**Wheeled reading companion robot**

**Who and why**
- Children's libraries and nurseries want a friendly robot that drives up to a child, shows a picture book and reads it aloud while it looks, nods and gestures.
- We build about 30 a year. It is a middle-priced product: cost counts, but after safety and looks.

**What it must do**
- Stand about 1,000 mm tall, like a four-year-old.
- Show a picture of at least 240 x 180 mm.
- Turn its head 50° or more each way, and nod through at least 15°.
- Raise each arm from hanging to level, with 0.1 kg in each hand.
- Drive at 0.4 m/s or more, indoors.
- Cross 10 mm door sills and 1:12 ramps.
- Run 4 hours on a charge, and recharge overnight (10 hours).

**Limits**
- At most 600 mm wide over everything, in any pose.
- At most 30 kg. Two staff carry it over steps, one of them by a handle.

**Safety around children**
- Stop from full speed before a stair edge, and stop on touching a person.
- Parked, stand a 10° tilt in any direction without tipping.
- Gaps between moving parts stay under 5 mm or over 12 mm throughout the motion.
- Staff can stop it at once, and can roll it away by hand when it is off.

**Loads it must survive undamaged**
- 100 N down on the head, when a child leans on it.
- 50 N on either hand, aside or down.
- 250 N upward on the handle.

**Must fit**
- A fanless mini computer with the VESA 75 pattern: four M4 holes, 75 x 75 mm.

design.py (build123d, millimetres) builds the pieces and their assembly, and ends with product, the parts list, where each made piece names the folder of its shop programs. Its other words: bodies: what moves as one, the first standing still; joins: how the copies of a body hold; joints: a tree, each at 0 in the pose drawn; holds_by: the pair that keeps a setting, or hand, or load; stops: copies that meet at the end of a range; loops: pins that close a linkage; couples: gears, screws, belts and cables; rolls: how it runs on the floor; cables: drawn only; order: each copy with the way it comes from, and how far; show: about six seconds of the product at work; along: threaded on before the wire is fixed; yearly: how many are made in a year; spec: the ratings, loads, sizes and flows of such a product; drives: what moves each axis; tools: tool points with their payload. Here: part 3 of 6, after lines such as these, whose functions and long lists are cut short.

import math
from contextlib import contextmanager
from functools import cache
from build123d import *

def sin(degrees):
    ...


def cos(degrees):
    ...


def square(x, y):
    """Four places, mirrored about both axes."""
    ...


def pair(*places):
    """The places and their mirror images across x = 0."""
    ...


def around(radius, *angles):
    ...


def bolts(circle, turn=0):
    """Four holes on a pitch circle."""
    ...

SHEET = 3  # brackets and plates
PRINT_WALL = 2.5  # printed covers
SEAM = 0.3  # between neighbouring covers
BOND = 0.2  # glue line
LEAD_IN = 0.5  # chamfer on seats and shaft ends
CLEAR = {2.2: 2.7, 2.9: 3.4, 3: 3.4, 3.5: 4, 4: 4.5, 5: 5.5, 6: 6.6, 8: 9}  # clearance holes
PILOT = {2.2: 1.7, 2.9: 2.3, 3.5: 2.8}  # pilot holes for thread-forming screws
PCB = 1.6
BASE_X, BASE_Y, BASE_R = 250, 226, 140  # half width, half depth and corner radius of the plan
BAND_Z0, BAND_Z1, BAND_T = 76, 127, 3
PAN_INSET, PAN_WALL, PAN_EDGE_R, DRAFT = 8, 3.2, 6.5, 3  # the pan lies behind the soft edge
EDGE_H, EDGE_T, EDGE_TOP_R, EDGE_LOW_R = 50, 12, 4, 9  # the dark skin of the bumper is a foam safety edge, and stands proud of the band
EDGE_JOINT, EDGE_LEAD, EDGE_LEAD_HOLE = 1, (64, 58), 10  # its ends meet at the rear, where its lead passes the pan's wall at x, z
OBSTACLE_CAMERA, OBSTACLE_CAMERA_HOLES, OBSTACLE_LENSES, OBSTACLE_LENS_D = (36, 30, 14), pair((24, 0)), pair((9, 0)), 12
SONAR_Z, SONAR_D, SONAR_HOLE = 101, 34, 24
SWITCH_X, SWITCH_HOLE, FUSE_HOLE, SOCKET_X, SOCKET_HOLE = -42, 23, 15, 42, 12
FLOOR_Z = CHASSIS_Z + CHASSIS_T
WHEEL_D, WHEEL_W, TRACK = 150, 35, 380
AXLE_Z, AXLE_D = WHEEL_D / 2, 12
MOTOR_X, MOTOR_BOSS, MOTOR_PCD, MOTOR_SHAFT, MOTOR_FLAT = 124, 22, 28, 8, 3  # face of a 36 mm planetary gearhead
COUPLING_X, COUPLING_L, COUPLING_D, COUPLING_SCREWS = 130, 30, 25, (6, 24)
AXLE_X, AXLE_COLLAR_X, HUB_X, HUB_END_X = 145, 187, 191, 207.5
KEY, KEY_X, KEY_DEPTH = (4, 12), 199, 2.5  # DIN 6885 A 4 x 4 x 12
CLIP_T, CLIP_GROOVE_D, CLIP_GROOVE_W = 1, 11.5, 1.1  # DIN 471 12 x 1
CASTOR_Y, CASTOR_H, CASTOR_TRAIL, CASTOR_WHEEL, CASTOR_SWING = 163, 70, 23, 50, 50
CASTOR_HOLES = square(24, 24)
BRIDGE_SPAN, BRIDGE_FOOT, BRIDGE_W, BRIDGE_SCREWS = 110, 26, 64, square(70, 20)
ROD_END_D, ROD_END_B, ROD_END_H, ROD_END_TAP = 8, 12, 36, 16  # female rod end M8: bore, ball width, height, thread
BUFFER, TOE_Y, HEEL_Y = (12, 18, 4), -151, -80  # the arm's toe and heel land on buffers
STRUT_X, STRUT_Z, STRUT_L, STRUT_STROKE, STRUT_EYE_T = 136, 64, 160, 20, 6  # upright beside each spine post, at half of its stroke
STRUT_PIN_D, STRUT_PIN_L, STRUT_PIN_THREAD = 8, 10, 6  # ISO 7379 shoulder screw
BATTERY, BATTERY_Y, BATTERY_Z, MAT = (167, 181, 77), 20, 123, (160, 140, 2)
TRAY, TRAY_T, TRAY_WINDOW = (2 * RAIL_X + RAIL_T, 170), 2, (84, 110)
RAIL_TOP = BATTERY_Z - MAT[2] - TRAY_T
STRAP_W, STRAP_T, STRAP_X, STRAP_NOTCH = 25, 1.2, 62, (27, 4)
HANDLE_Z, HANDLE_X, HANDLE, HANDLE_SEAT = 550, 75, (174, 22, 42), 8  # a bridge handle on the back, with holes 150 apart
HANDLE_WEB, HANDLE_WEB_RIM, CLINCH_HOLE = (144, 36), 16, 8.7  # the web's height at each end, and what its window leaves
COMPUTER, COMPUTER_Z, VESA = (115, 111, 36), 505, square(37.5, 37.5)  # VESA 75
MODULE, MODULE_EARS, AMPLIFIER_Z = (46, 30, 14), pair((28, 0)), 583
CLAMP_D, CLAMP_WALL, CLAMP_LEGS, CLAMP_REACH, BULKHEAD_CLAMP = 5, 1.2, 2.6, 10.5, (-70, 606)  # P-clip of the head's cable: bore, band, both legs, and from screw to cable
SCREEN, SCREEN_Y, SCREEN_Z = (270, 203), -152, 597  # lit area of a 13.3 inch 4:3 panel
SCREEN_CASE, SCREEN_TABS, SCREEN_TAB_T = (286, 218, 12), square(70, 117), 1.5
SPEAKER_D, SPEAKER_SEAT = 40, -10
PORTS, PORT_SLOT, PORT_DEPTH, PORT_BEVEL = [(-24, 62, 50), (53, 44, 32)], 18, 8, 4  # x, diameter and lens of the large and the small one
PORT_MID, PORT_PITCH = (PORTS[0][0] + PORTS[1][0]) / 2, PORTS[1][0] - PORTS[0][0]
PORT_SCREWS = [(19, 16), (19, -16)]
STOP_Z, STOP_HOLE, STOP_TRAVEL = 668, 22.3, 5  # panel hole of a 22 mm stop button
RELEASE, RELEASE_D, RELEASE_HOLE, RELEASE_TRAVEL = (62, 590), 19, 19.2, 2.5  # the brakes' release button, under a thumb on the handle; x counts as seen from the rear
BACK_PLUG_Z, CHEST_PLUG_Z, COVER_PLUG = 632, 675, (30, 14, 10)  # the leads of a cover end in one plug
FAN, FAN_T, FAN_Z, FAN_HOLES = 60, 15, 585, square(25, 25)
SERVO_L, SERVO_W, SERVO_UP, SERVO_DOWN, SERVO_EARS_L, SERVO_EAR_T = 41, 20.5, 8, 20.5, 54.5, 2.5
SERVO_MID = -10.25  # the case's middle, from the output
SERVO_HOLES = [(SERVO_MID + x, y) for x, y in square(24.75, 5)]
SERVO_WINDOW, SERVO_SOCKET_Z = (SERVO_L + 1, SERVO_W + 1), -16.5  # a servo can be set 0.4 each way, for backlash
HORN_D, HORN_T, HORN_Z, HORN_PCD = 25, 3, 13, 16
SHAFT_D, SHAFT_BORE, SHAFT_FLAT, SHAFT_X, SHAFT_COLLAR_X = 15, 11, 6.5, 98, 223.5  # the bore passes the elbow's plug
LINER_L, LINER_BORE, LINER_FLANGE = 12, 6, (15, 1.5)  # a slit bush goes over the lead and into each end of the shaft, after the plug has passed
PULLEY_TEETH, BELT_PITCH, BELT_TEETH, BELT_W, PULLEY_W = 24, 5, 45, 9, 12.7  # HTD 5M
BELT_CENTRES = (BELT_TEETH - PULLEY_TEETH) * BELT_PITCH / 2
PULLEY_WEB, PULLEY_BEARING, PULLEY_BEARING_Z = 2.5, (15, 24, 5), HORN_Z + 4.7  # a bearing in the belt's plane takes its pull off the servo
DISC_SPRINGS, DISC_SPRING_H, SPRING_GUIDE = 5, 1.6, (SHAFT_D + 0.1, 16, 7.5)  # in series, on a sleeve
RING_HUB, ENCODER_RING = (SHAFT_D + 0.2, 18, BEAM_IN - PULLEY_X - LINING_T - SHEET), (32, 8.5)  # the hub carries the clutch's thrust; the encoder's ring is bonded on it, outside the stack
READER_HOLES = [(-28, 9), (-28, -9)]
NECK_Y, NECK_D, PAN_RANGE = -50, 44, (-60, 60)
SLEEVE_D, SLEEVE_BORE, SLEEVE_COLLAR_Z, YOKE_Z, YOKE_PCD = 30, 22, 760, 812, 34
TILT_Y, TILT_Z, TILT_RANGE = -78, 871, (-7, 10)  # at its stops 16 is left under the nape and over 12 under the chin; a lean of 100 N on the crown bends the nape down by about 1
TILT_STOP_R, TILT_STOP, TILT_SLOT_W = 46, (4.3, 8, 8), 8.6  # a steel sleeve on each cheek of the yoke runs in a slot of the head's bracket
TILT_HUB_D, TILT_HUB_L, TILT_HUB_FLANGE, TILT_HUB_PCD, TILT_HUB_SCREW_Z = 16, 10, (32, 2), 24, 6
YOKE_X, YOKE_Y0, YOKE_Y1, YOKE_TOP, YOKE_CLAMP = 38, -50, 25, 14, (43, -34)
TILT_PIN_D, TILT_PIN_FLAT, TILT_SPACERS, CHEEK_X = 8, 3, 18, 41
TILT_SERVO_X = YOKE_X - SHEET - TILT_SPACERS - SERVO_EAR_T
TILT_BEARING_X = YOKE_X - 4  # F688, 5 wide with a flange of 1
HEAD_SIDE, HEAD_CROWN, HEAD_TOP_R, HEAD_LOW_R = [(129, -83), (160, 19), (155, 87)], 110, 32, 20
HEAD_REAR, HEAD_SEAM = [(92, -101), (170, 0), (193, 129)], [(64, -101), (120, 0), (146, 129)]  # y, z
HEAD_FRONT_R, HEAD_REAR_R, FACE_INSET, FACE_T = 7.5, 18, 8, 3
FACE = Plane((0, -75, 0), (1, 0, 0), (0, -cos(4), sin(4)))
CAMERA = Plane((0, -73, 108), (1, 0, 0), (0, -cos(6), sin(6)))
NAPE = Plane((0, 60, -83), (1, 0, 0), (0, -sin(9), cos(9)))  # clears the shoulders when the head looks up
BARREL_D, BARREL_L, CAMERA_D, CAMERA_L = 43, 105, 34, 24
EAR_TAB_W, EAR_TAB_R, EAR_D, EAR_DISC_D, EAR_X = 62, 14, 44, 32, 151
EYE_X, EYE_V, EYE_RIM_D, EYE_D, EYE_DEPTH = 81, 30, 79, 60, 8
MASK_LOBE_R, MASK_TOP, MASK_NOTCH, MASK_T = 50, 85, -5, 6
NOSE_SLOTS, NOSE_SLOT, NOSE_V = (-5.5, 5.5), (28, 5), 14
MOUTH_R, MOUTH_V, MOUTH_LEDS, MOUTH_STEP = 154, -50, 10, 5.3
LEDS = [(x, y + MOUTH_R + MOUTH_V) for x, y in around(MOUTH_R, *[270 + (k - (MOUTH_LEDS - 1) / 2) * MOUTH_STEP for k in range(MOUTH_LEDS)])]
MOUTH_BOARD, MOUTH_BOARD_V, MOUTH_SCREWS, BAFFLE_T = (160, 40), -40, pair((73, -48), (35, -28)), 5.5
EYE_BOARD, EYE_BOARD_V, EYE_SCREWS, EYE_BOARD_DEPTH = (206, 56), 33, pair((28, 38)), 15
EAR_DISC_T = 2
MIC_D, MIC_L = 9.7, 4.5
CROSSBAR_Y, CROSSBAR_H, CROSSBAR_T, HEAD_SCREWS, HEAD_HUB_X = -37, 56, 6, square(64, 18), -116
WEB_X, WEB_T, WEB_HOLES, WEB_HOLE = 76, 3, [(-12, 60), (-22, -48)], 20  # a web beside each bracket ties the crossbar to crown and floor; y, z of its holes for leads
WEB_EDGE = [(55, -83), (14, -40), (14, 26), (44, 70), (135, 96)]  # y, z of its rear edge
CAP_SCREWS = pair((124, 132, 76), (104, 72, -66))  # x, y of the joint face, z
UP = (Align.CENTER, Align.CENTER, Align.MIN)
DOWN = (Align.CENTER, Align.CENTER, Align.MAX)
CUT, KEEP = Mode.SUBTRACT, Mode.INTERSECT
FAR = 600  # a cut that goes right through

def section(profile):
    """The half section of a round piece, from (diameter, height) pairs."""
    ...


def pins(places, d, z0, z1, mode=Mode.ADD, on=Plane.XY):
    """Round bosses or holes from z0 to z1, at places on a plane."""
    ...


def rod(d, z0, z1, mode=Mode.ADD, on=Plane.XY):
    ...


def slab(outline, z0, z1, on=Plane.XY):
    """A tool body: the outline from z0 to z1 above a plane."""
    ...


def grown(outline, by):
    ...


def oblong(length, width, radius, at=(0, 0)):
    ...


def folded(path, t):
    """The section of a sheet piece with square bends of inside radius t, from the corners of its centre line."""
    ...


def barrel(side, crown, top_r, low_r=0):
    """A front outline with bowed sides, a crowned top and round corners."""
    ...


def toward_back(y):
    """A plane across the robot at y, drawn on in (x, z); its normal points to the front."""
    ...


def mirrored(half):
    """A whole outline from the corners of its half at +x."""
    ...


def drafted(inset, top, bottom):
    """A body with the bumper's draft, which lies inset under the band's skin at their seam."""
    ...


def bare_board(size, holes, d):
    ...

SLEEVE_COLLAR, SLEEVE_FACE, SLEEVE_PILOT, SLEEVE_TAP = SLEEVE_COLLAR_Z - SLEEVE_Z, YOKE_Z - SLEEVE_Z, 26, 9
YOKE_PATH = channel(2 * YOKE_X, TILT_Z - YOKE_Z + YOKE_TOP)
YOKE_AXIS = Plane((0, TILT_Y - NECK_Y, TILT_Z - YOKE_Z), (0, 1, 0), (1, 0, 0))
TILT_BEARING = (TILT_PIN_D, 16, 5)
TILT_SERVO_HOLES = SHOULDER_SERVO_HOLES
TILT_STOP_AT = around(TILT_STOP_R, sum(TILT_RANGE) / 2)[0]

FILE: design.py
def make_yoke():
    """Stands on the neck sleeve and carries the tilt bearings and the tilt servo."""
    top = YOKE_PATH[0][1]
    with BuildPart() as yoke:
        extrude(folded(YOKE_PATH, SHEET), FAR, both=True)
        with BuildSketch(Plane.YZ) as side:
            Polygon((-YOKE_Y1, 0), (YOKE_Y1, 0), (YOKE_Y1, top), (YOKE_Y0, top), (YOKE_Y0, top - 2 * YOKE_TOP), (-YOKE_Y1, 20), align=None)
            fillet(side.vertices().filter_by(lambda v: v.Y > 1), 8)
        extrude(amount=FAR, both=True, mode=KEEP)
        rod(SLEEVE_PILOT + 0.2, 0, SHEET, CUT)
        pins(bolts(YOKE_PCD), CLEAR[3], 0, SHEET, CUT)
        rod(TILT_BEARING[1], -FAR, FAR, CUT, YOKE_AXIS)  # reamed in line
        pins(TILT_SERVO_HOLES, CLEAR[3], 0, FAR, CUT, YOKE_AXIS)
        pins([YOKE_CLAMP], CLEAR[4], -FAR, 0, CUT, YOKE_AXIS)
        pins([TILT_STOP_AT], CLEAR[4], -FAR, FAR, CUT, YOKE_AXIS)
    return yoke.part


TILT_PIN_X = TILT_SERVO_X + HORN_Z
TILT_HUB_X = CHEEK_X + SHEET
TILT_PIN_L, TILT_PIN_SEAT, TILT_PIN_TAP, TILT_PIN_FLANGE = TILT_HUB_X + TILT_HUB_L - 0.3 - TILT_PIN_X, TILT_BEARING_X - TILT_PIN_X, 6, 22
TILT_PIN_FLAT_Z = TILT_HUB_X + TILT_HUB_FLANGE[1] - TILT_PIN_X
TILT_PIN_PROFILE = [(TILT_PIN_FLANGE, 0), (TILT_PIN_FLANGE, SHEET), (10, SHEET), (10, TILT_PIN_SEAT), (TILT_PIN_D, TILT_PIN_SEAT), (TILT_PIN_D, TILT_PIN_L - LEAD_IN), (TILT_PIN_D - 1, TILT_PIN_L)]


def make_tilt_pin():
    """The left one is screwed to the servo's horn; the set screw of the bracket's hub bears on the flat."""
    with BuildPart() as pin:
        revolve(section([(0, 0), *TILT_PIN_PROFILE, (0, TILT_PIN_L)]), Axis.Z)
        with Locations((TILT_PIN_FLAT + 2, 0, TILT_PIN_FLAT_Z)):
            Box(4, TILT_PIN_D, TILT_PIN_L, align=UP, mode=CUT)
        pins(bolts(HORN_PCD), CLEAR[3], 0, SHEET, CUT)
        rod(3, TILT_PIN_L - TILT_PIN_TAP, TILT_PIN_L, CUT)  # tapped
    return pin.part


HEAD_BRACKET_PATH = [(CROSSBAR_Y + SHEET / 2, HEAD_SCREWS[0][0] + 10 - CHEEK_X), (CROSSBAR_Y + SHEET / 2, SHEET / 2), (TILT_STOP_R + 10, SHEET / 2)]
TILT_SLOT_SWEEP = (TILT_RANGE[1] - TILT_RANGE[0]) / 2 - math.degrees((TILT_SLOT_W - TILT_STOP[1]) / 2 / TILT_STOP_R)


def make_head_bracket():
    """Its cheek lies on z = 0 about the tilt axis, with x to the rear; its flange takes the head shell, and the ends of its slot are the head's stops."""
    half, tail = CROSSBAR_H / 2, HEAD_BRACKET_PATH[-1][0]
    with BuildPart() as bracket:
        extrude(folded(HEAD_BRACKET_PATH, SHEET), half, both=True)
        fillet(bracket.edges().filter_by(Axis.X).group_by(Axis.Z)[-1], 5)
        with BuildSketch() as cheek:
            Polygon((CROSSBAR_Y, -half), (0, -half), (tail, -17), (tail, 17), (0, half), (CROSSBAR_Y, half), align=None)
            fillet(cheek.vertices().group_by(Axis.X)[-1], 8)
            SlotArc(CenterArc((0, 0), TILT_STOP_R, -TILT_SLOT_SWEEP, 2 * TILT_SLOT_SWEEP), TILT_SLOT_W, mode=CUT)
        extrude(amount=FAR, mode=KEEP)
        rod(TILT_PIN_D + 0.2, 0, SHEET, CUT)
        pins(bolts(TILT_HUB_PCD), 3, 0, SHEET, CUT)  # tapped
        pins([(z, x - CHEEK_X) for x, z in HEAD_SCREWS if x > 0], CLEAR[3.5], CROSSBAR_Y, 0, CUT, Plane.YZ)
    return bracket.part


# ======== Head, about the tilt axis

@cache
def head_outline(inset=0):
    return grown(barrel(HEAD_SIDE, HEAD_CROWN, HEAD_TOP_R, HEAD_LOW_R), -inset)


def side_view(arc, y):
    """All between an arc and an upright at y."""
    with BuildSketch() as side:
        with BuildLine():
            ThreePointArc(*arc)
            Polyline(arc[2], (y, arc[2][1]), (y, arc[0][1]), arc[0])
        make_face()
    return side.sketch


def before(arc, shift=0):
    """A tool body: all that lies in front of an arc in the side view."""
    return slab(side_view([(y + shift, z) for y, z in arc], -200), -FAR, FAR, Plane.YZ)


@cache
def head_body(inset=0):
    """The head's skin, or a room inset under it that ends behind the face's ledge."""
    with BuildPart() as head:
        add(slab(head_outline(inset), -200, 200, Plane.XZ))
        add(before(HEAD_REAR, -1.15 * inset), mode=KEEP)
        split(bisect_by=FACE.offset(inset and -FACE_T - PRINT_WALL), keep=Keep.BOTTOM)
        fillet(head.faces().sort_by(Axis.Y)[-1].edges(), HEAD_REAR_R - inset)
        split(bisect_by=NAPE.offset(inset), keep=Keep.TOP)
        if not inset:
            fillet(head.faces().sort_by(Axis.Y)[0].edges(), HEAD_FRONT_R)
    return head.part


def ear_tool(grow):
    """A tool body: the tabs that reach forward from the rear cap to the ears, with their round roots."""
    with BuildSketch() as tab:
        add(side_view([(y + 2, z) for y, z in HEAD_SEAM], 300))
        with Locations((100, 0)):
            SlotCenterToCenter(200, EAR_TAB_W)
        fillet(tab.vertices().filter_by(lambda v: v.X > HEAD_SEAM[0][0] and abs(v.Y) < EAR_TAB_W), EAR_TAB_R)
    return [slab(grown(tab.sketch, grow), side * 140, side * 200, Plane.YZ) for side in (1, -1)]


HEAD_HUB_SCREWS = [(HEAD_HUB_X + x, z) for x, z in MODULE_EARS]


def web_outline():
    """In the side view; it leaves the middle free for the yoke's cable."""
    front = CROSSBAR_Y - CROSSBAR_T
    with BuildSketch() as web:
        Polygon((front, WEB_EDGE[0][1]), *WEB_EDGE, (WEB_EDGE[-1][0], HEAD_CROWN), (front, HEAD_CROWN), align=None)
        fillet(web.vertices().filter_by(lambda v: front < v.X < WEB_EDGE[0][0]), 30)
        with Locations(*WEB_HOLES):
            Circle(WEB_HOLE / 2, mode=CUT)
    return web.sketch


def make_head_shell():
    crossbar = toward_back(CROSSBAR_Y)
    with BuildPart() as shell:
        add(head_body())
        with BuildSketch(CAMERA):
            Circle(BARREL_D / 2)
        with BuildSketch(CAMERA.offset(-BARREL_L)):
            with Locations((0, -5)):
                Circle(BARREL_D / 2 - 5)
        loft()
        add(head_body(PRINT_WALL), mode=CUT)
        add(slab(head_outline(FACE_INSET) - disc(CAMERA_ON_FACE, BARREL_D), -FACE_T, 1, FACE), mode=CUT)
        add(slab(head_outline(FACE_INSET + 5) - disc(CAMERA_ON_FACE, BARREL_D + 6), -FACE_T - 4, 0, FACE), mode=CUT)
        rod(CAMERA_D + 4, -CAMERA_L - 3, -2, on=CAMERA)
        rod(CAMERA_D + 2 * BOND, -CAMERA_L - 1, 5, CUT, CAMERA)
        pins([(0, -7)], 18, -CAMERA_L - 20, -CAMERA_L, CUT, CAMERA)  # passes the camera's plug
        with BuildPart() as inside:  # crossbar, webs and bosses
            add(slab(oblong(FAR, CROSSBAR_H, 1), 0, CROSSBAR_T, crossbar))
            add([slab(web_outline(), side * WEB_X, side * (WEB_X + WEB_T), Plane.YZ) for side in (1, -1)])
            pins(HEAD_SCREWS + HEAD_HUB_SCREWS, 9, 0, 11, on=crossbar)
            for x, y, z in CAP_SCREWS:
                add(slab(oblong(11, 40, 5, (x, z + math.copysign(14.5, z))), 0, 12, toward_back(y)))
            add(head_body(1), mode=KEEP)
        pins(HEAD_SCREWS, PILOT[3.5], 0, 11, CUT, crossbar)
        pins(HEAD_HUB_SCREWS, PILOT[2.9], 0, 11, CUT, crossbar)
        for x, y, z in CAP_SCREWS:
            pins([(x, z)], 4, 0, 12, CUT, toward_back(y))  # for M3 inserts
        add(before(HEAD_SEAM), mode=KEEP)
        add(ear_tool(0), mode=CUT)
        add(slab(oblong(NECK_D + 6, 200, NECK_D / 2, (0, 70)), -100, -70), mode=CUT)  # the neck's way over the tilt range
    return shell.part


def disc(at, d):
    with BuildSketch() as sketch:
        with Locations(at):
            Circle(d / 2)
    return sketch.sketch


CAMERA_ON_FACE = (0, FACE.to_local_coords(CAMERA.origin).Y)
EARS = [Plane((side * EAR_X, 0, 0), (0, side, 0), (side, 0, 0)) for side in (1, -1)]

def make_rear_cap():
    with BuildPart() as cap:
        add(head_body())
        with BuildPart(mode=CUT) as front:
            add(before(HEAD_SEAM, SEAM))
            add(ear_tool(-SEAM), mode=CUT)
        with BuildPart() as lip:  # reaches under the shell
            add(head_body(PRINT_WALL + SEAM))
            add(before(HEAD_SEAM, -5), mode=CUT)
            with Locations(*[(x, y - 10, z + math.copysign(12, z)) for x, y, z in CAP_SCREWS]):
                Box(13, 20, 40, mode=CUT)
            with Locations((0, 60, -86)):  # but not along the sloping nape
                Box(FAR, 60, 30, mode=CUT)
        add(head_body(PRINT_WALL + 2), mode=CUT)
        add(head_body(PRINT_WALL) - before(HEAD_SEAM, 6), mode=CUT)
        add(head_body(PRINT_WALL) & before(HEAD_SEAM, -6), mode=CUT)
        with BuildPart() as wells:
            for x, y, z in CAP_SCREWS:
                pins([(x, z)], 11, -80, 0, on=toward_back(y))
            for ear in EARS:
                with Locations(ear.offset(-MIC_L - 2)):
                    Cone(EAR_DISC_D / 2 - 4, EAR_D / 2 + 5, MIC_L + 11, align=UP)
            add(head_body(1), mode=KEEP)
        for x, y, z in CAP_SCREWS:
            pins([(x, z)], 7, -80, -SHEET, CUT, toward_back(y))
            pins([(x, z)], CLEAR[3], -SHEET, 1, CUT, toward_back(y))
        for ear in EARS:
            with Locations(ear.offset(1.5)):
                Cone(EAR_DISC_D / 2 + BOND, EAR_D / 2 + 2, 8.5, align=UP, mode=CUT)
            rod(EAR_DISC_D + 2 * BOND, 0, 2, CUT, ear)
            rod(MIC_D + BOND, -10, 0, CUT, ear)
    return cap.part


def make_ear_disc():
    return ring(2.5, EAR_DISC_D, EAR_DISC_T)


EYES = pair((EYE_X, EYE_V))
EYE_TUBE = EYE_RIM_D - 3


def make_face_window():
    """Tinted window; z = 0 is its back."""
    with BuildPart() as face:
        add(slab(head_outline(FACE_INSET + SEAM) - disc(CAMERA_ON_FACE, BARREL_D + 1.5), 0, FACE_T))
        for places, d in ((EYES, EYE_TUBE + 0.6), (LEDS, 5.3), (EYE_SCREWS, 8.6), ([(0, NOSE_V)], MIC_D + BOND)):
            pins(places, d, 0, FACE_T, CUT)
    return face.part


@cache
def mask_outline(inset=0):
    """Two round lobes under one brow, with a notch for the nose's bridge."""
    def bridge(v):
        rise = v - EYE_V
        radius = (EYE_X ** 2 + rise ** 2 - MASK_LOBE_R ** 2) / (2 * (abs(rise) - MASK_LOBE_R))
        centre = Vector(0, v - math.copysign(1, rise) * radius)
        touch = centre + (Vector(EYE_X, EYE_V) - centre).normalized() * abs(radius)
        return [(-touch.X, touch.Y), (0, v), (touch.X, touch.Y)]

    brow, notch = bridge(MASK_TOP), bridge(MASK_NOTCH)
    with BuildSketch() as outline:
        with BuildLine():
            ThreePointArc(*brow)
            ThreePointArc(*notch)
            for k, side in ((0, -1), (2, 1)):
                ThreePointArc(brow[k], (side * (EYE_X + MASK_LOBE_R), EYE_V), notch[k])
        make_face()
    return grown(outline.sketch, -inset)


def make_eye_mask():
    with BuildPart() as mask:
        add(slab(mask_outline(), 0, MASK_T))
        fillet(mask.faces().sort_by(Axis.Z)[-1].edges(), MASK_T - 1)
        add(slab(mask_outline(5), 0, MASK_T - PRINT_WALL), mode=CUT)
        pins(EYES, EYE_TUBE, -EYE_DEPTH, 1)
        pins(EYES, EYE_RIM_D + 4, 0, MASK_T - 1)
        pins(EYE_SCREWS, 8, -EYE_BOARD_DEPTH, MASK_T - 1)
        pins(EYE_SCREWS, PILOT[2.9], -EYE_BOARD_DEPTH, 10 - EYE_BOARD_DEPTH, CUT)
        with Locations(*[(x, v, -EYE_DEPTH) for x, v in EYES]):
            Cone(EYE_D / 2, EYE_RIM_D / 2, EYE_DEPTH + MASK_T, align=UP, mode=CUT)
        fillet(mask.edges().filter_by(GeomType.CIRCLE).filter_by(lambda e: abs(e.radius - EYE_RIM_D / 2) < 0.01), 4)
        add([slab(oblong(*NOSE_SLOT, 2.4, (0, NOSE_V + v)), 0, MASK_T) for v in NOSE_SLOTS], mode=CUT)
    return mask.part


EYE_PLATE_T = 1.5


def make_eye_plate():
    """The eye's lights shine through its slits: pupil, both lids and brow."""
    with BuildPart() as plate:
        with BuildSketch():
            Circle(EYE_TUBE / 2 - 2)
            with Locations((0, -9)):
                SlotOverall(25, 15, rotation=90, mode=CUT)
            with BuildLine(mode=Mode.PRIVATE) as lid:
                left = Line((-17, -21), (-17, 1))
                top = JernArc(left @ 1, left % 1, 17, -180)
                Line(top @ 1, (17, -21))
            SlotArc(lid.wire(), 3.5, mode=CUT)
            SlotArc(Edge.make_three_point_arc((-11, -25), (0, -26.5), (11, -25)), 2.5, mode=CUT)
            SlotArc(Edge.make_three_point_arc((-11, 22), (0, 25.5), (11, 22)), 2.5, mode=CUT)
        extrude(amount=EYE_PLATE_T)
    return plate.part


def make_mouth_baffle():
    """Bonded behind the window; it keeps each light to its own hole and carries their board."""
    with BuildPart() as baffle:
        with BuildSketch():
            SlotArc(Edge.make_three_point_arc(LEDS[0], (0, MOUTH_V), LEDS[-1]), 11)
            for x, v in MOUTH_SCREWS:
                near = min(LEDS, key=lambda led: math.dist(led, (x, v)))
                SlotCenterPoint(((x + near[0]) / 2, (v + near[1]) / 2), (x, v), 7)
        extrude(amount=BAFFLE_T)
        pins(LEDS, 6.3, 0, BAFFLE_T, CUT)
        pins(MOUTH_SCREWS, PILOT[2.2], 0, BAFFLE_T, CUT)
    return baffle.part


LED_PITCH, LED_HOLE = 2.54, 0.9
MOUTH_BOARD_HOLES = [(x, v - MOUTH_BOARD_V) for x, v in MOUTH_SCREWS]
MOUTH_BOARD_LEDS = [(x, v - MOUTH_BOARD_V) for x, v in LEDS]
EYE_BOARD_HOLES = [(x, v - EYE_BOARD_V) for x, v in EYE_SCREWS]


def make_mouth_board():
    return bare_board(MOUTH_BOARD, [MOUTH_BOARD_HOLES, [(x + s * LED_PITCH / 2, y) for x, y in MOUTH_BOARD_LEDS for s in (1, -1)]], [2.7, LED_HOLE])


def make_eye_board():
    return bare_board(EYE_BOARD, [EYE_BOARD_HOLES, [(0, NOSE_V - EYE_BOARD_V)]], [3.2, 6])


# ======== Bought parts

@cache
def ring(bore, outside, length):
    """Washers, spacers and bearing rings."""
    with BuildPart() as part:
        rod(outside, 0, length)
        rod(bore, 0, length, CUT)
    return part.part


@cache
def inner_ring(bore, outside, width):
    return ring(bore, round(bore + 0.32 * (outside - bore), 1), width)


@cache
def outer_ring(bore, outside, width, flange=0):
    with BuildPart() as part:
        rod(outside, 0, width)
        if flange:
            rod(flange, width - 1, width)
        rod(round(bore + 0.32 * (outside - bore), 1) + 0.2, 0, width, CUT)
        for z in (0, width - 0.3):  # the shields lie a little lower
            rod(outside - 0.3 * (outside - bore), z, z + 0.3, CUT)
    return part.part


HEADS = {  # head diameter and height, key
    "ISO7380": {3: (5.7, 1.65, 2), 4: (7.6, 2.2, 2.5), 5: (9.5, 2.75, 3), 6: (10.5, 3.3, 4), 8: (14, 4.4, 5)},
    "TAPPING": {2.2: (4.2, 1.8, 1.5), 2.9: (5.5, 2.4, 2), 3.5: (6.6, 2.9, 2.5)}}


@cache
def screw(name):
    """The head bears on z = 0 and the shank points to -z."""
    standard, size = name.split()
    d, length = map(float, size.lstrip("M").split("x"))
    with BuildPart() as part:
        if standard == "ISO4026":
            rod(d, -length, 0)
            top, key = 0, d / 2
        else:
            head, top, key = HEADS[standard][d]
            tip = [(0.2 * d, -length), (d, 0.8 * d - length)] if standard == "TAPPING" else [(0.77 * d, -length), (d, 0.12 * d - length)]
            crown = [(head, 0.58 * top), (0.66 * head, top)] if standard == "TAPPING" else [(head, 0.15 * top), (0.85 * head, 0.55 * top), (0.48 * head, top)]
            revolve(section([(0, -length), *tip, (d, 0), (head, 0), *crown, (0, top)]), Axis.Z)
        with BuildSketch(Plane.XY.offset(top)):
            RegularPolygon(key / 2, 6, major_radius=False)
        extrude(amount=-0.35 * d, mode=CUT)
    return part.part


@cache
def lock_nut(d):
    flats, height, total = {4: (7, 3.2, 5), 5: (8, 4.7, 6.2), 6: (10, 5.2, 7)}[d]
    with BuildPart() as nut:
        with BuildSketch():
            RegularPolygon(flats / 2, 6, major_radius=False)
        extrude(amount=height)
        rod(0.9 * flats, height, total)
        rod(d, 0, total, CUT)
    return nut.part


@cache
def insert(d, length):
    with BuildPart() as part:
        rod(d + 1, -length, 0)
        rod(d, -length, 0, CUT)
    return part.part


@cache
def standoff(d, length, stud):
    """Hexagon spacer on z = 0, with a stud below."""
    with BuildPart() as part:
        with BuildSketch():
            RegularPolygon({3: 5.5, 4: 7}[d] / 2, 6, major_radius=False)
        extrude(amount=length)
        rod(d, length - 6, length, CUT)
        rod(d, -stud, 0)
    return part.part


def make_servo_standoff():
    """Round and slim, to clear the horn; tapped right through."""
    return ring(3, 4.5, TILT_SPACERS)


GROMMETS = {20: (15, 25, 2)}  # by hole: bore, flange diameter and thickness


def grommet(hole):
    """Rubber; its groove grips a sheet that lies under z = 0."""
    bore, rim, flange = GROMMETS[hole]
    with BuildPart() as part:
        for z in (0, -SHEET - flange):
            rod(rim, z, z + flange)
        fillet(part.edges(), 0.4 * flange)
        rod(hole, -SHEET, 0)
        rod(bore, -SHEET - flange, flange, CUT)
        fillet(part.edges().filter_by(GeomType.CIRCLE).filter_by(lambda e: abs(e.radius - bore / 2) < 0.01), 0.2 * flange)
    return part.part


def make_slot_nut():
    """z = 0 bears under the slot's lips; the slot runs along x."""
    half = [(3.9, 1.2), (3.9, 0), (6.75, 0), (6.75, -4), (4.35, -6.4)]
    with BuildPart() as nut:
        with BuildSketch(Plane.YZ.offset(-8)):
            Polygon(*half[::-1], *[(-y, z) for y, z in half], align=None)
        extrude(amount=22)
        with Locations((11.65, 0, -5.05)):
            Sphere(1.75)  # the sprung ball, pressed in 0.9 by the slot's floor
        rod(5, -8, 2, CUT)
    return nut.part


def make_cable_clamp():
    """A P-clip on z = 0; the cable runs along y."""
    loop, bend, upper, end = (CLAMP_D + CLAMP_WALL) / 2, 1 + CLAMP_WALL / 2, CLAMP_LEGS - CLAMP_WALL / 2, CLAMP_REACH + 5
    centre = loop + CLAMP_WALL / 2
    fall = math.degrees(math.asin((centre - upper - bend) / (loop + bend)))
    knee = (loop + bend) * cos(fall)
    with BuildPart() as clamp:
        with BuildLine(Plane.XZ) as path:
            Line((end, CLAMP_WALL / 2), (0, CLAMP_WALL / 2))
            CenterArc((0, centre), loop, -90, -270 - fall)
            CenterArc((knee, upper + bend), bend, 180 - fall, 90 + fall)
            Line((knee, upper), (end, upper))
        with BuildSketch(Plane((end, 0, CLAMP_WALL / 2), (0, 1, 0), (-1, 0, 0))):
            Rectangle(10, CLAMP_WALL)
        sweep(path=path.line)
        pins([(CLAMP_REACH, 0)], 4.4, -1, 5, CUT)
        fillet(clamp.edges().filter_by(Axis.Z).group_by(Axis.X)[-1], 4)
    return clamp.part


@cache
def dowel(d, length):
    with BuildPart() as pin:
        rod(d, 0, length)
        chamfer(pin.edges().filter_by(GeomType.CIRCLE), LEAD_IN)
    return pin.part


def make_strut_pin():
    """The shoulder seats on z = 0."""
    d, length, m = STRUT_PIN_D, STRUT_PIN_L, STRUT_PIN_THREAD
    with BuildPart() as part:
        revolve(section([(0, -11), (m - 1.2, -11), (m, -10.4), (m, -2.6), (4.6, -2.6), (4.6, 0), (d - 0.5, 0), (d, 0.25), (d, length), (13, length), (13, length + 5), (12, length + 5.5), (0, length + 5.5)]), Axis.Z)
        with BuildSketch(Plane.XY.offset(length + 5.5)):
            RegularPolygon(2, 6, major_radius=False)
        extrude(amount=-3.3, mode=CUT)
    return part.part


ROD_END_BALL = 15.9


def make_rod_end():
    """The ball's centre is the origin, and its bore runs along x."""
    with BuildPart() as body:
        rod(22, -4.5, 4.5, on=Plane.YZ)
        fillet(body.edges().filter_by(GeomType.CIRCLE), 1.3)
        rod(12.5, -ROD_END_H, -9.5)
        with BuildSketch(Plane.XY.offset(-ROD_END_H)):
            RegularPolygon(7, 6, major_radius=False, rotation=30)
        extrude(amount=5)
        rod(ROD_END_D, -ROD_END_H, ROD_END_TAP - ROD_END_H, CUT)
        Sphere(ROD_END_BALL / 2 + 0.03, mode=CUT)
    return body.part


def make_rod_end_ball():
    with BuildPart() as ball:
        Sphere(ROD_END_BALL / 2)
        Box(ROD_END_B, ROD_END_BALL, ROD_END_BALL, mode=KEEP)
        rod(ROD_END_D, -ROD_END_B, ROD_END_B, CUT, Plane.YZ)
    return ball.part


STRUT_ROD_D, STRUT_TUBE_D, STRUT_TUBE_Z, STRUT_HEAD_Z, STRUT_MAGNET = 8, 19, (60, 146), (22, 44), (20, 42)
STRUT_LEAD = (0, STRUT_MAGNET[1] - 7, sum(STRUT_HEAD_Z) / 2 + STRUT_MAGNET[0] / 2)


def strut_eye(z, root):
    """A flat eye at a height, on a neck from another; its pin runs along x."""
    with BuildSketch() as eye:
        with Locations((0, (z + root) / 2)):
            Rectangle(12, abs(z - root))
        with Locations((0, z)):
            Circle(8)
            Circle(STRUT_PIN_D / 2 + 0.05, mode=CUT)
    return slab(eye.sketch, -STRUT_EYE_T / 2, STRUT_EYE_T / 2, Plane.YZ)


def make_strut_tube():
    """As fitted, above the lower pin at the origin."""
    with BuildPart() as tube:
        rod(STRUT_TUBE_D, *STRUT_TUBE_Z)
        chamfer(tube.edges().filter_by(GeomType.CIRCLE), 1.5)
        rod(STRUT_ROD_D + 0.1, STRUT_TUBE_Z[0], STRUT_TUBE_Z[1] - 20, CUT)
        add(strut_eye(STRUT_L, STRUT_TUBE_Z[1]))
    return tube.part


def make_strut_rod():
    """It pushes with 117 N as fitted. The magnet on its head holds the valve open; without current the strut is rigid both ways."""
    with BuildPart() as piston:
        add(strut_eye(0, STRUT_HEAD_Z[0]))
        add(slab(oblong(20, 22, 3), *STRUT_HEAD_Z))
        pins([(0, sum(STRUT_HEAD_Z) / 2)], STRUT_MAGNET[0] - 1, -STRUT_MAGNET[1], 0, on=Plane.XZ)
        rod(STRUT_ROD_D, STRUT_HEAD_Z[1], STRUT_TUBE_Z[1] - 22 - STRUT_STROKE / 2)
    return piston.part


def make_buffer():
    with BuildPart() as buffer:
        add(slab(oblong(*BUFFER[:2], 2), 0, BUFFER[2]))
    return buffer.part


def make_safety_edge():
    """A contact strip in skinned foam, stuck round the pan. It closes within 2 of its 12, at about 20 N."""
    low = BAND_Z0 - EDGE_H
    with BuildPart() as edge:
        add(drafted(PAN_INSET - EDGE_T, BAND_Z0, low))
        fillet(edge.faces().sort_by(Axis.Z)[-1].edges(), EDGE_TOP_R)
        fillet(edge.faces().sort_by(Axis.Z)[0].edges(), EDGE_LOW_R)
        add(drafted(PAN_INSET - BOND, BAND_Z0 + 1, low - 1), mode=CUT)
        with Locations((0, BASE_Y)):
            Box(EDGE_JOINT, BASE_R, FAR, mode=CUT)
    return edge.part


def make_tilt_hub():
    """Its flange lies on z = 0."""
    with BuildPart() as hub:
        rod(TILT_HUB_FLANGE[0], 0, TILT_HUB_FLANGE[1])
        rod(TILT_HUB_D, 0, TILT_HUB_L)
        rod(TILT_PIN_D + 0.03, 0, TILT_HUB_L, CUT)
        pins(bolts(TILT_HUB_PCD), CLEAR[3], 0, TILT_HUB_FLANGE[1], CUT)
        pins([(0, TILT_HUB_SCREW_Z)], 4, 0, TILT_HUB_D, CUT, Plane.YZ)
    return hub.part


GEARHEAD_D, GEARHEAD_L, MOTOR_L, BRAKE_L, ENCODER_L = 36, 39.5, 57, 14, 12
BRAKE_Z = -GEARHEAD_L - MOTOR_L - BRAKE_L
MOTOR_SOCKET, BRAKE_LEAD = (0, 21, BRAKE_Z - ENCODER_L / 2), (0, GEARHEAD_D / 2, BRAKE_Z + BRAKE_L / 2)


def make_wheel_motor():
    """Gearhead, motor, spring brake and encoder behind the face at z = 0."""
    with BuildPart() as motor:
        rod(GEARHEAD_D, -GEARHEAD_L, 0)
        chamfer(motor.edges().filter_by(GeomType.CIRCLE), 0.4)
        rod(GEARHEAD_D - 0.2, BRAKE_Z + BRAKE_L, -GEARHEAD_L)
        rod(GEARHEAD_D, BRAKE_Z, BRAKE_Z + BRAKE_L)
        rod(GEARHEAD_D - 4, BRAKE_Z - ENCODER_L, BRAKE_Z)
        with Locations((0, MOTOR_SOCKET[1] - 4, MOTOR_SOCKET[2])):
            Box(15, 8, 6)  # six-way socket
        rod(MOTOR_BOSS, 0, 2.5)
        pins(bolts(MOTOR_PCD), 3, -7, 0, CUT)
        rod(MOTOR_SHAFT + 0.2, -7, 3, CUT)
    return motor.part


def make_motor_shaft():
    with BuildPart() as shaft:
        rod(MOTOR_SHAFT, -7, 20)
        with Locations((0, MOTOR_FLAT + 2, 5)):
            Box(MOTOR_SHAFT, 4, 15, align=UP, mode=CUT)
    return shaft.part


def make_coupling():
    with BuildPart() as coupling:
        rod(COUPLING_D, 0, COUPLING_L)
        chamfer(coupling.edges().filter_by(GeomType.CIRCLE), LEAD_IN)
        revolve(section([(COUPLING_D - 1, 13), (COUPLING_D, 13), (COUPLING_D, 17), (COUPLING_D - 1, 17)]), Axis.Z, mode=CUT)  # the spider
        rod(MOTOR_SHAFT, 0, COUPLING_L, CUT)
        rod(AXLE_D, COUPLING_L / 2, COUPLING_L, CUT)
        pins([(0, z) for z in COUPLING_SCREWS], 4, -COUPLING_D, 0, CUT, Plane.XZ)
    return coupling.part


def make_key():
    with BuildPart() as key:
        with BuildSketch():
            SlotOverall(KEY[1], KEY[0])
        extrude(amount=KEY[0])
    return key.part


def make_circlip():
    with BuildPart() as clip:
        with BuildSketch():
            with Locations((0, 0.3)):
                Circle(7.3)
            with Locations(*pair((2.6, -6.9))):
                Circle(1.7)
                Circle(0.85, mode=CUT)
            Circle(CLIP_GROOVE_D / 2, mode=CUT)
            with Locations((0, -7)):
                Rectangle(1.8, 6, mode=CUT)
        extrude(amount=CLIP_T)
    return clip.part


RIM_D = 126


def make_wheel_hub():
    """About the wheel's middle plane; dished, so that the bearings lie inside it."""
    half, hub = WHEEL_W / 2, HUB_X - TRACK / 2
    with BuildPart() as wheel:
        revolve(section([(AXLE_D, hub), (30, hub), (34, half - 7), (RIM_D - 8, half - 7), (RIM_D - 8, -half), (RIM_D, -half), (RIM_D, half), (RIM_D - 8, half),
                         (RIM_D - 10, half - 3), (36, half - 3), (30, half), (AXLE_D, half)]), Axis.Z)
        pins(around(38, *range(0, 360, 60)), 24, -half, half, CUT)
        with Locations((0, AXLE_D / 2, 0)):
            Box(KEY[0], 3.6, WHEEL_W, mode=CUT)
    return wheel.part


def make_tyre():
    with BuildPart() as tyre:
        Cylinder(WHEEL_D / 2, WHEEL_W)
        fillet(tyre.edges().filter_by(GeomType.CIRCLE), 6)
        Cylinder(RIM_D / 2, WHEEL_W, mode=CUT)
    return tyre.part


CASTOR_AXLE = Plane((-CASTOR_TRAIL, 0, CASTOR_WHEEL / 2 - CASTOR_H), (1, 0, 0), (0, 1, 0))


def make_castor_plate():
    with BuildPart() as plate:
        add(slab(oblong(60, 60, 5), -2, 0))
        pins(CASTOR_HOLES, 6.2, -2, 0, CUT)
        revolve(section([(0, -2), (29, -2), (37, -5.6), (8, -5.6), (8, -12.2), (11.6, -12.2), (7, -14), (0, -14)]), Axis.Z)  # upper race and king pin
    return plate.part


def make_castor_fork():
    with BuildPart() as fork:
        with BuildSketch(Plane.YZ):
            with Locations((0, -10 - CASTOR_H)):
                RectangleRounded(29, 2 * CASTOR_H, 5)
                RectangleRounded(25, 2 * CASTOR_H - 4, 3, mode=CUT)
        extrude(amount=CASTOR_H, both=True)
        with BuildSketch(Plane.XZ):
            with Locations((CASTOR_AXLE.origin.X, CASTOR_AXLE.origin.Z)):
                Circle(7.8)
            with Locations((0, -14)):
                Rectangle(40, 8)
            make_hull()
        extrude(amount=CASTOR_H, both=True, mode=KEEP)
        with Locations((0, 0, -10)):
            Cone(20, 18.4, 4, align=UP)  # lower race
        rod(8.2, -20, 0, CUT)
        rod(6, -17, 17, on=CASTOR_AXLE)
        for side in (1, -1):
            rod(10, side * 14.5, side * 18, on=CASTOR_AXLE)
    return fork.part


def make_castor_wheel():
    with BuildPart() as wheel:
        rod(CASTOR_WHEEL, -10, 10, on=CASTOR_AXLE)
        fillet(wheel.edges().filter_by(GeomType.CIRCLE), 3)
        for side in (1, -1):
            rod(33, side * 4, side * 10, CUT, CASTOR_AXLE)
        rod(15, -12.3, 12.3, on=CASTOR_AXLE)
        rod(6.2, -13, 13, CUT, CASTOR_AXLE)
    return wheel.part


def make_battery():
    with BuildPart() as battery:
        Box(*BATTERY, align=UP)
        fillet(battery.edges().filter_by(Axis.Y), 3)
        with Locations((0, BATTERY[1] / 2 + 4, BATTERY[2] / 2)):
            Box(20, 8, 10)  # one keyed socket for load and charge
    return battery.part


def make_battery_strap():
    """From front to rear round the battery, which stands on z = 0, and under the tray; it is cinched at the hatch."""
    half = [(TRAY[1] / 2 - STRAP_NOTCH[1], RAIL_TOP - BATTERY_Z), (BATTERY[1] / 2, 0), (BATTERY[1] / 2, BATTERY[2])]
    with BuildSketch() as held:
        Polygon(*mirrored(half), align=None)
    with BuildPart() as strap:
        add(slab(grown(held.sketch, STRAP_T) - held.sketch, -STRAP_W / 2, STRAP_W / 2, Plane.YZ))
    return strap.part


def make_battery_mat():
    with BuildPart() as mat:
        Box(*MAT, align=DOWN)
    return mat.part


EAR_T = 3


@cache
def module(size, ears, nose=0):
    """A cased unit on z = 0 with two screw ears, a socket in each long side, and perhaps a lens below."""
    with BuildPart() as unit:
        add(slab(oblong(*size[:2], 2), 0, size[2]))
        add(slab(oblong(2 * ears + 9, 10, 4), 0, EAR_T))
        pins(pair((ears, 0)), CLEAR[3], 0, EAR_T, CUT)
        with Locations((0, size[1] / 2, size[2] / 2), (0, -size[1] / 2, size[2] / 2)):
            Box(0.7 * size[0], 2, 6, mode=CUT)
        if nose:
            rod(nose, -6, 0)
    return unit.part


def make_obstacle_camera():
    """Projector and lens side by side."""
    with BuildPart() as camera:
        add(module(OBSTACLE_CAMERA, OBSTACLE_CAMERA_HOLES[0][0]))
        pins(OBSTACLE_LENSES, OBSTACLE_LENS_D, -8, 0)
    return camera.part


SONAR_NOSE, SONAR_L, SONAR_RIM_D, SONAR_SEAT = 16, 20, 26, 1


def make_sonar_holder():
    """Rubber, as moulded: the band's hole and the sensor both squeeze it."""
    bore, groove, back = SONAR_NOSE - 0.6, SONAR_HOLE + 0.4, -BAND_T - 0.7
    with BuildPart() as holder:
        revolve(section([(bore, SONAR_SEAT), (SONAR_D - 1.5, SONAR_SEAT), (SONAR_D, 0), (groove, 0), (groove, back), (groove + 1.2, back), (SONAR_HOLE - 1, -8), (bore, -8)]), Axis.Z)
    return holder.part


def make_sonar():
    """Goes in from outside; its rim is wider than the hole in the band, so that it cannot be pushed through."""
    with BuildPart() as sonar:
        revolve(section([(0, -SONAR_L), (SONAR_NOSE - 2, -SONAR_L), (SONAR_NOSE, 1 - SONAR_L), (SONAR_NOSE, SONAR_SEAT), (SONAR_RIM_D, SONAR_SEAT), (SONAR_RIM_D, SONAR_SEAT + 0.5),
                         (SONAR_RIM_D - 3, SONAR_SEAT + 1.2), (0, SONAR_SEAT + 1.2)]), Axis.Z)
    return sonar.part


def panel_part(hole, rim, rise, depth):
    """A round unit whose rim bears on a panel at z = 0, with its body behind."""
    with BuildPart() as unit:
        rod(rim, 0, rise)
        fillet(unit.edges().group_by(Axis.Z)[-1], 1)
        rod(hole, -depth, 0)
    return unit.part


SWITCH_L, FUSE_L, SOCKET_L = 26, 36, 18


def make_main_switch():
    with BuildPart() as switch:
        add(panel_part(SWITCH_HOLE, SWITCH_HOLE + 4, 2, SWITCH_L))
        with Locations(Location((0, 0, 1.5), (8, 0, 0))):
            Cylinder(9.5, 5)  # rocker
    return switch.part


def make_fuse_holder():
    with BuildPart() as holder:
        add(panel_part(FUSE_HOLE, FUSE_HOLE + 4, 6, FUSE_L))
        with Locations((0, 0, 6)):
            Box(12, 1.5, 3, mode=CUT)
    return holder.part


def make_charge_socket():
    with BuildPart() as socket:
        add(panel_part(SOCKET_HOLE, SOCKET_HOLE + 3, 2, SOCKET_L))
        rod(5.7, -8, 2, CUT)  # takes a 5.5 x 2.5 barrel plug
        rod(2.5, -8, 0)
    return socket.part


def panel_nut(d):
    with BuildPart() as nut:
        with BuildSketch():
            RegularPolygon(d / 2 + 2, 6, major_radius=False)
            Circle(d / 2, mode=CUT)
        extrude(amount=-3)
    return nut.part


STOP_NECK, STOP_DEPTH, STOP_BLOCK, STOP_NUT_Z = 13, 47, (10, 38), -2


def make_stop_body():
    with BuildPart() as body:
        rod(29.5, 0, 11)
        fillet(body.edges().group_by(Axis.Z)[-1], 1.2)
        rod(22, -STOP_NECK, 0)
        rod(18.34, 10 - STOP_TRAVEL, 11, CUT)
    return body.part


def make_stop_nut():
    with BuildPart() as nut:
        rod(29, STOP_NUT_Z - 6, STOP_NUT_Z)
        pins(around(14.5, *range(0, 360, 30)), 2.9, -STOP_NECK, 0, CUT)
        rod(22, -STOP_NECK, 0, CUT)
    return nut.part


def make_stop_contacts():
    """Two break contacts with screw terminals, clipped to the body's end."""
    width, length = STOP_BLOCK
    screws = square(width / 2, length / 2 - 5)
    with BuildPart() as contacts:
        add(slab(oblong(29.5, 29.5, 2), -STOP_NECK - 6, -STOP_NECK))
        with Locations(*pair((width / 2, 0, -STOP_DEPTH))):
            Box(width - 0.3, length, STOP_DEPTH - STOP_NECK - 6, align=UP)
        with Locations(*[(x, y, 8 - STOP_DEPTH) for x, y in square(width / 2, length / 2)]):
            Box(4.5, 12, 4.5, mode=CUT)
        pins(screws, 6.5, -STOP_DEPTH, 3 - STOP_DEPTH, CUT)
        pins(screws, 5.5, 1 - STOP_DEPTH, 3.4 - STOP_DEPTH)
        with Locations(*[(x, y, 1 - STOP_DEPTH) for x, y in screws]):
            Box(5.5, 1, 1.6, mode=CUT)
    return contacts.part


def make_stop_head():
    with BuildPart() as head:
        rod(40, 20, 39)
        fillet(head.edges().group_by(Axis.Z)[-1], 9.5)
        fillet(head.edges().group_by(Axis.Z)[0], 1.5)
        rod(18.04, 10.2, 21)
        with BuildSketch(Plane.XY.offset(39)):  # arrows show the way to release it
            for angle in (0, 120, 240):
                SlotArc(CenterArc((0, 0), 7.6, angle, 60), 1.4)
                with Locations(*around(7.6, angle)):
                    RegularPolygon(2.8, 3, rotation=angle + 30)
        extrude(amount=-0.7, mode=CUT)
    return head.part


RELEASE_DEPTH, RELEASE_TABS, RELEASE_TAB_L, RELEASE_NUT_Z = 30, pair((4.75, 0)), 7, -2


def make_release_switch():
    with BuildPart() as body:
        add(panel_part(RELEASE_D, 22, 2, 16))
        rod(RELEASE_D - 2, -RELEASE_DEPTH, 0)
        with Locations(*[(x, y, -RELEASE_DEPTH) for x, y in RELEASE_TABS]):
            Box(0.5, 2.8, RELEASE_TAB_L, align=DOWN)
        rod(14.7, -0.6 - RELEASE_TRAVEL, 2, CUT)
    return body.part


def make_release_button():
    with BuildPart() as button:
        rod(14.5, -0.5, 2.3)
        fillet(button.edges().group_by(Axis.Z)[-1], 0.25)
    return button.part


def make_release_nut():
    with BuildPart() as nut:
        with BuildSketch(Plane.XY.offset(RELEASE_NUT_Z)):
            RegularPolygon(11, 6, major_radius=False)
            Circle(RELEASE_D / 2, mode=CUT)
        extrude(amount=-3)
    return nut.part


def make_handle():
    """Stands on z = 0; its screws go in from the grip's side."""
    length, width, height = HANDLE
    with BuildPart() as handle:
        with BuildSketch(Plane.XZ):
            RectangleRounded(length, 2 * height, 24)
            RectangleRounded(4 * HANDLE_X - length, 2 * (height - 12), 14, mode=CUT)
        extrude(amount=width / 2, both=True)
        fillet(handle.edges().filter_by(Plane.XZ), 4)
        split(bisect_by=Plane.XY, keep=Keep.TOP)
        pins(pair((HANDLE_X, 0)), CLEAR[6], 0, HANDLE_SEAT, CUT)
        pins(pair((HANDLE_X, 0)), 11.5, HANDLE_SEAT, height, CUT)
    return handle.part


def make_clinch_nut():
    with BuildPart() as nut:
        rod(11, 0, 4)
        rod(CLINCH_HOLE, -0.9, 0)
        rod(6, -0.9, 4, CUT)
    return nut.part


def make_cover_plug():
    """Plug and socket, latched together along x, in a cradle that is stuck on z = 0."""
    length, width, height = COVER_PLUG
    with BuildPart() as plug:
        add(slab(oblong(20, width + 8, 2), 0, 1.5))
        Box(length, width, height, align=UP)
        with Locations((-length / 4, 0, height)):
            Box(length / 2, 4, 2, align=UP)  # the latch
    return plug.part


def make_fan():
    with BuildPart() as fan:
        add(slab(oblong(FAN, FAN, 4), 0, FAN_T))
        rod(FAN - 3, 0, FAN_T, CUT)
        pins(FAN_HOLES, CLEAR[4], 0, FAN_T, CUT)
        rod(24, 0, FAN_T - 1)
        for angle in (0, 90):
            Box(FAN - 1, 3, 2, rotation=(0, 0, angle), align=UP)
        with Locations(*[Rot(0, 0, 360 * k / 7) * Pos(19, 0, 8) * Rot(35, 0, 0) for k in range(7)]):
            Box(16, 13, 0.8)
    return fan.part


def make_computer():
    with BuildPart() as computer:
        add(slab(oblong(*COMPUTER[:2], 10), 0, COMPUTER[2]))
        pins(VESA, 4, 0, 7, CUT)
        with Locations((0, 0, COMPUTER[2])):
            with GridLocations(8, 0, 11, 1):
                Box(4, COMPUTER[1] - 20, 8, mode=CUT)  # cooling ribs
    return computer.part


SCREEN_DRIVER = (130, 80, 12)


def make_screen():
    """z = 0 is its front, and its case lies behind."""
    with BuildPart() as screen:
        Box(*SCREEN_CASE, align=DOWN)
        Box(*SCREEN, 1, align=DOWN, mode=CUT)
        with Locations((0, 0, -SCREEN_CASE[2])):
            Box(*SCREEN_DRIVER, align=DOWN)
        add([slab(oblong(14, 20, 4, (x, z - math.copysign(4, z))), -SCREEN_TAB_T, 0) for x, z in SCREEN_TABS])
        pins(SCREEN_TABS, CLEAR[2.9], -2, 0, CUT)
    return screen.part


def make_screen_glass():
    with BuildPart() as glass:
        Box(*SCREEN, 1, align=DOWN)
    return glass.part


SPEAKER_L = 17


def make_speaker():
    with BuildPart() as speaker:
        revolve(section([(0, -2), (12, -3.5), (14, -4), (SPEAKER_D - 6, -1), (SPEAKER_D - 4, 0), (SPEAKER_D, 0), (SPEAKER_D, -3), (SPEAKER_D - 4, -3), (22, -9), (22, -SPEAKER_L), (0, -SPEAKER_L)]), Axis.Z)
    return speaker.part


def make_presence_sensor():
    """Two lenses on one board, whose face lies on z = 0."""
    with BuildPart() as sensor:
        for x, _, lens in PORTS:
            pins([(x, 0)], lens, 0, 9)
        fillet(sensor.edges().group_by(Axis.Z)[-1], 2)
        add(slab(oblong(PORT_PITCH + 52, 52, 10, (PORT_MID, 0)), -PCB, 0))
        pins(PORT_SCREWS, CLEAR[2.9], -PCB, 0, CUT)
        with Locations((PORT_MID, 0, -PCB)):
            Box(12, 6, 6, align=DOWN)  # socket
    return sensor.part


def make_camera():
    with BuildPart() as camera:
        rod(CAMERA_D, -CAMERA_L, 0)
        revolve(section([(0, -1), (10, -1.6), (14, -3), (20, 0), (0, 0)]), Axis.Z, mode=CUT)
    return camera.part


def make_microphone():
    with BuildPart() as microphone:
        rod(MIC_D, -MIC_L, 0)
    return microphone.part


def make_led():
    with BuildPart() as led:
        rod(5, 1, 8.6)
        fillet(led.edges().group_by(Axis.Z)[-1], 2.4)
        rod(5.8, 0, 1)
        with Locations(*pair((LED_PITCH / 2, 0))):
            Box(0.5, 0.5, 4, align=DOWN)
    return led.part


@cache
def make_servo():
    """z = 0 is the underside of its ears; the output lies on the z axis."""
    with BuildPart() as servo:
        add(slab(oblong(SERVO_L, SERVO_W, 2, (SERVO_MID, 0)), -SERVO_DOWN, SERVO_UP))
        add(slab(oblong(SERVO_EARS_L, SERVO_W - 2, 2, (SERVO_MID, 0)), 0, SERVO_EAR_T))
        pins(SERVO_HOLES, 3.8, 0, SERVO_EAR_T, CUT)
        rod(12, SERVO_UP, SERVO_UP + 1.5)
        rod(6.1, 4, HORN_Z, CUT)
        with Locations((SERVO_MID - SERVO_L / 2, 0, SERVO_SOCKET_Z)):
            Box(2, 9, 5, mode=CUT)  # keyed bus socket
    return servo.part


@cache
def make_horn():
    with BuildPart() as horn:
        rod(5.9, 4, HORN_Z)
        rod(HORN_D, HORN_Z - HORN_T, HORN_Z)
        pins(bolts(HORN_PCD), 3, HORN_Z - HORN_T, HORN_Z, CUT)
    return horn.part


PULLEY_R, PULLEY_FLANGE = PULLEY_TEETH * BELT_PITCH / (2 * math.pi), 1.2
BELT_LAND, BELT_BACK, BELT_TOOTH = 0.57, 1.1, 1.9  # inside and outside the pitch line, and the teeth's height


def pulley(bore):
    with BuildPart() as part:
        with BuildSketch():
            Circle(PULLEY_R - BELT_LAND)
            with PolarLocations(PULLEY_R - BELT_LAND, PULLEY_TEETH, 180 / PULLEY_TEETH):
                SlotOverall(2 * BELT_TOOTH + 0.6, 3.3, mode=CUT)
        extrude(amount=PULLEY_W)
        for z in (0, PULLEY_W - PULLEY_FLANGE):
            rod(2 * PULLEY_R + 4, z, z + PULLEY_FLANGE)
        rod(bore, 0, PULLEY_W, CUT)
    return part.part


def make_horn_pulley():
    with BuildPart() as part:
        add(pulley(8))
        rod(PULLEY_BEARING[1] - 2, PULLEY_WEB, PULLEY_W, CUT)
        rod(PULLEY_BEARING[1], PULLEY_BEARING_Z - HORN_Z, PULLEY_W, CUT)
        pins(bolts(HORN_PCD), CLEAR[3], 0, PULLEY_WEB, CUT)
    return part.part


def make_belt():
    """Round a pulley at the origin and one at x = BELT_CENTRES."""
    arc = math.pi * PULLEY_R

    def point(s, h):
        lap, s = divmod(s, BELT_CENTRES + arc)
        turn = math.degrees(max(s - BELT_CENTRES, 0) / PULLEY_R)
        x, y = min(s, BELT_CENTRES) + (PULLEY_R + h) * sin(turn), (PULLEY_R + h) * cos(turn)
        return (BELT_CENTRES - x, -y) if lap % 2 else (x, y)

    tooth = [(-1.45, 0), (-1.1, 1.2), (-0.5, BELT_TOOTH - 0.1), (0.5, BELT_TOOTH - 0.1), (1.1, 1.2), (1.45, 0)]
    with BuildPart() as belt:
        with BuildSketch():
            with Locations((BELT_CENTRES / 2, 0)):
                SlotCenterToCenter(BELT_CENTRES, 2 * (PULLEY_R + BELT_BACK))
            Polygon(*[point((k + 0.5) * BELT_PITCH + u, -BELT_LAND + 0.03 - depth) for k in range(BELT_TEETH) for u, depth in tooth][::-1], align=None, mode=CUT)
        extrude(amount=BELT_W / 2, both=True)
    return belt.part

def make_disc_spring():
    """As fitted; it is 1.85 high when free. The nut is drawn up a turn and a quarter from touching, so the five press with 370 N and the clutch slips at about 2.9 N m,
    between the drive's rating and its peak. With 0.2 of wear it slips at 2.5, and it holds the rating until 0.6 is gone."""
    with BuildPart() as spring:
        revolve(section([(16.3, 0), (17.3, 0), (31.5, DISC_SPRING_H - 0.8), (31.5, DISC_SPRING_H), (30.5, DISC_SPRING_H), (16.3, 0.8)]), Axis.Z)
    return spring.part


def shaft_nut(d, outside, thick):
    with BuildPart() as nut:
        add(ring(d, outside, thick))
        with PolarLocations(outside / 2, 4):
            Box(4, 4, 2 * thick, mode=CUT)
    return nut.part


def make_encoder_ring():
    return ring(RING_HUB[1] + 0.1, *ENCODER_RING)


def make_shaft_liner():
    """Its flange lies on z = 0."""
    with BuildPart() as liner:
        revolve(section([(LINER_BORE, LINER_FLANGE[1] - 1), (LINER_BORE + 2, LINER_FLANGE[1]), LINER_FLANGE, (LINER_FLANGE[0], 0), (SHAFT_BORE + 0.5, 0), (SHAFT_BORE + 0.5, 1.5 - LINER_L),
                         (SHAFT_BORE - 1, -LINER_L), (LINER_BORE, -LINER_L)]), Axis.Z)
    return liner.part


READER_H, READER_END = 7.5, -33


def make_encoder_reader():
    """About the shaft's axis, on z = 0."""
    with BuildPart() as reader:
        add(slab(oblong(10, 26, 2, (READER_END + 5, 0)), 0, EAR_T))
        add(slab(oblong(16.5, 11, 1, (READER_END + 8.25, 0)), 0, READER_H))
        pins(READER_HOLES, CLEAR[3], 0, EAR_T, CUT)
    return reader.part


# ======== Where the copies sit, in the order of assembly
# Service: the hatch opens on battery, fuses and power board; the back on computer, servo hub, belts, clutches and pan drive; the rear cap on the tilt drive.
# With four screws out, the axle drops through the bumper with both wheel drives. With chest and back off, the drive board lifts out through the bell.
# An arm comes off with its lead: that is unplugged at the servo hub, both slit liners are pulled by their flanges, and the plug is drawn out through the shaft.

AT, BODIES, JOINS, BENCHES = {}, {"base": []}, [], [[]]
ORIGIN = [Location()]
ABOVE, BELOW, FRONT, REAR = (0, 0, 1), (0, 0, -1), (0, -1, 0), (0, 1, 0)
SIDES = {"left": 1, "right": -1}


def xyz(point):
    return [round(c, 3) + 0.0 for c in point]


def on(frames, z=0, places=((0, 0),), over=False, turn=0):
    """Frames at places and a height in other frames, perhaps turned about z and turned over."""
    return [frame * Pos(x, y, z) * Rot(0, 0, turn) * Rot(180 * over, 0, 0) for frame in frames for x, y in places]


def facing(way, y, places):
    """Upright frames at places (x, z) that face the front or the rear."""
    return [Plane((x, y, z), (-way[1], 0, 0), way).location for x, z in places]


def spot(frame, *point):
    return xyz((frame * Pos(*point)).position)


def heading(frame, way=ABOVE):
    return xyz((frame * Pos(*way)).position - frame.position)


def copies(name, frames, body="base"):
    first = len(AT.setdefault(name, []))
    AT[name] += frames
    names = [f"{name}-{first + k + 1}" for k in range(len(frames))]
    BODIES.setdefault(body, []).extend(names)
    return names


def step(names, way=None, travel=40, **words):
    BENCHES[-1].append({"put": names, **({"from": xyz(way), "travel": travel} if way else {}), **words})


def fit(name, frames, body="base", way=ABOVE, travel=40, join=None, to=None):
    """Brings copies in from a way in their own frames, and perhaps joins them to another copy."""
    names, ways = copies(name, frames, body), {}
    for copy, frame in zip(names, frames):
        ways.setdefault(tuple(heading(frame, way)), []).append(copy)
    for direction, batch in ways.items():
        step(batch, direction, travel)
    JOINS.extend([copy, to, join] for copy in names if join)
    return names[0]


def fit_unit(parts, frame, way=ABOVE, travel=40, **words):
    """Brings in the parts of one bought unit, each a (name, body) or a (name, body, turn)."""
    names = [copies(name, on([frame], turn=sum(turn)), body)[0] for name, body, *turn in parts]
    step(names, None if "path" in words else heading(frame, way), travel, **words)
    return names


@contextmanager
def bench(name, way=None, travel=40, **words):
    """What is built aside, and then goes in as one."""
    BENCHES.append([])
    yield
    steps = BENCHES.pop()
    BENCHES[-1].append({"group": name, "steps": steps})
    step([f"@{name}"], way, travel, **words)


def fit_bearing(name, frame, outer, inner, way=ABOVE):
    return fit_unit([(f"{name} outer ring", outer), (f"{name} inner ring", inner)], frame, way)


def fit_castor(end):
    frame = CASTORS[end]
    bridge = on(ORIGIN, FLOOR_Z, [(0, frame.position.Y)])
    with bench(f"{end} castor", ABOVE, 90):
        fit("Castor bridge", bridge)
        fit_unit([("Castor plate", "base"), ("Castor fork", f"{end} castor"), ("Castor wheel", f"{end} roller")], frame, BELOW)
        fit("Screw M6x14", on([frame], -2, CASTOR_HOLES, over=True))
        fit("Lock nut M6", on([frame], SHEET, CASTOR_HOLES))
    fit("Screw M5x8", on(bridge, SHEET, BRIDGE_SCREWS))


def fit_module(name, frames, ears, fastener="Screw M3x6", body="base"):
    fit(name, frames, body)
    fit(fastener, on(frames, EAR_T, ears), body)


def fit_slot_nuts(places, travel):
    fit("Slot nut", on(facing(REAR, SLOT_Y, places), turn=90), way=(1, 0, 0), travel=travel)


def fit_clamp(frame, body="base"):
    fit("Cable clamp", on([frame], places=[(CLAMP_REACH, 0)], turn=180), body, travel=20)
    fit("Screw M4x12", on([frame], -SHEET, over=True), body, travel=20)
    fit("Lock nut M4", on([frame], CLAMP_LEGS), body, travel=20)
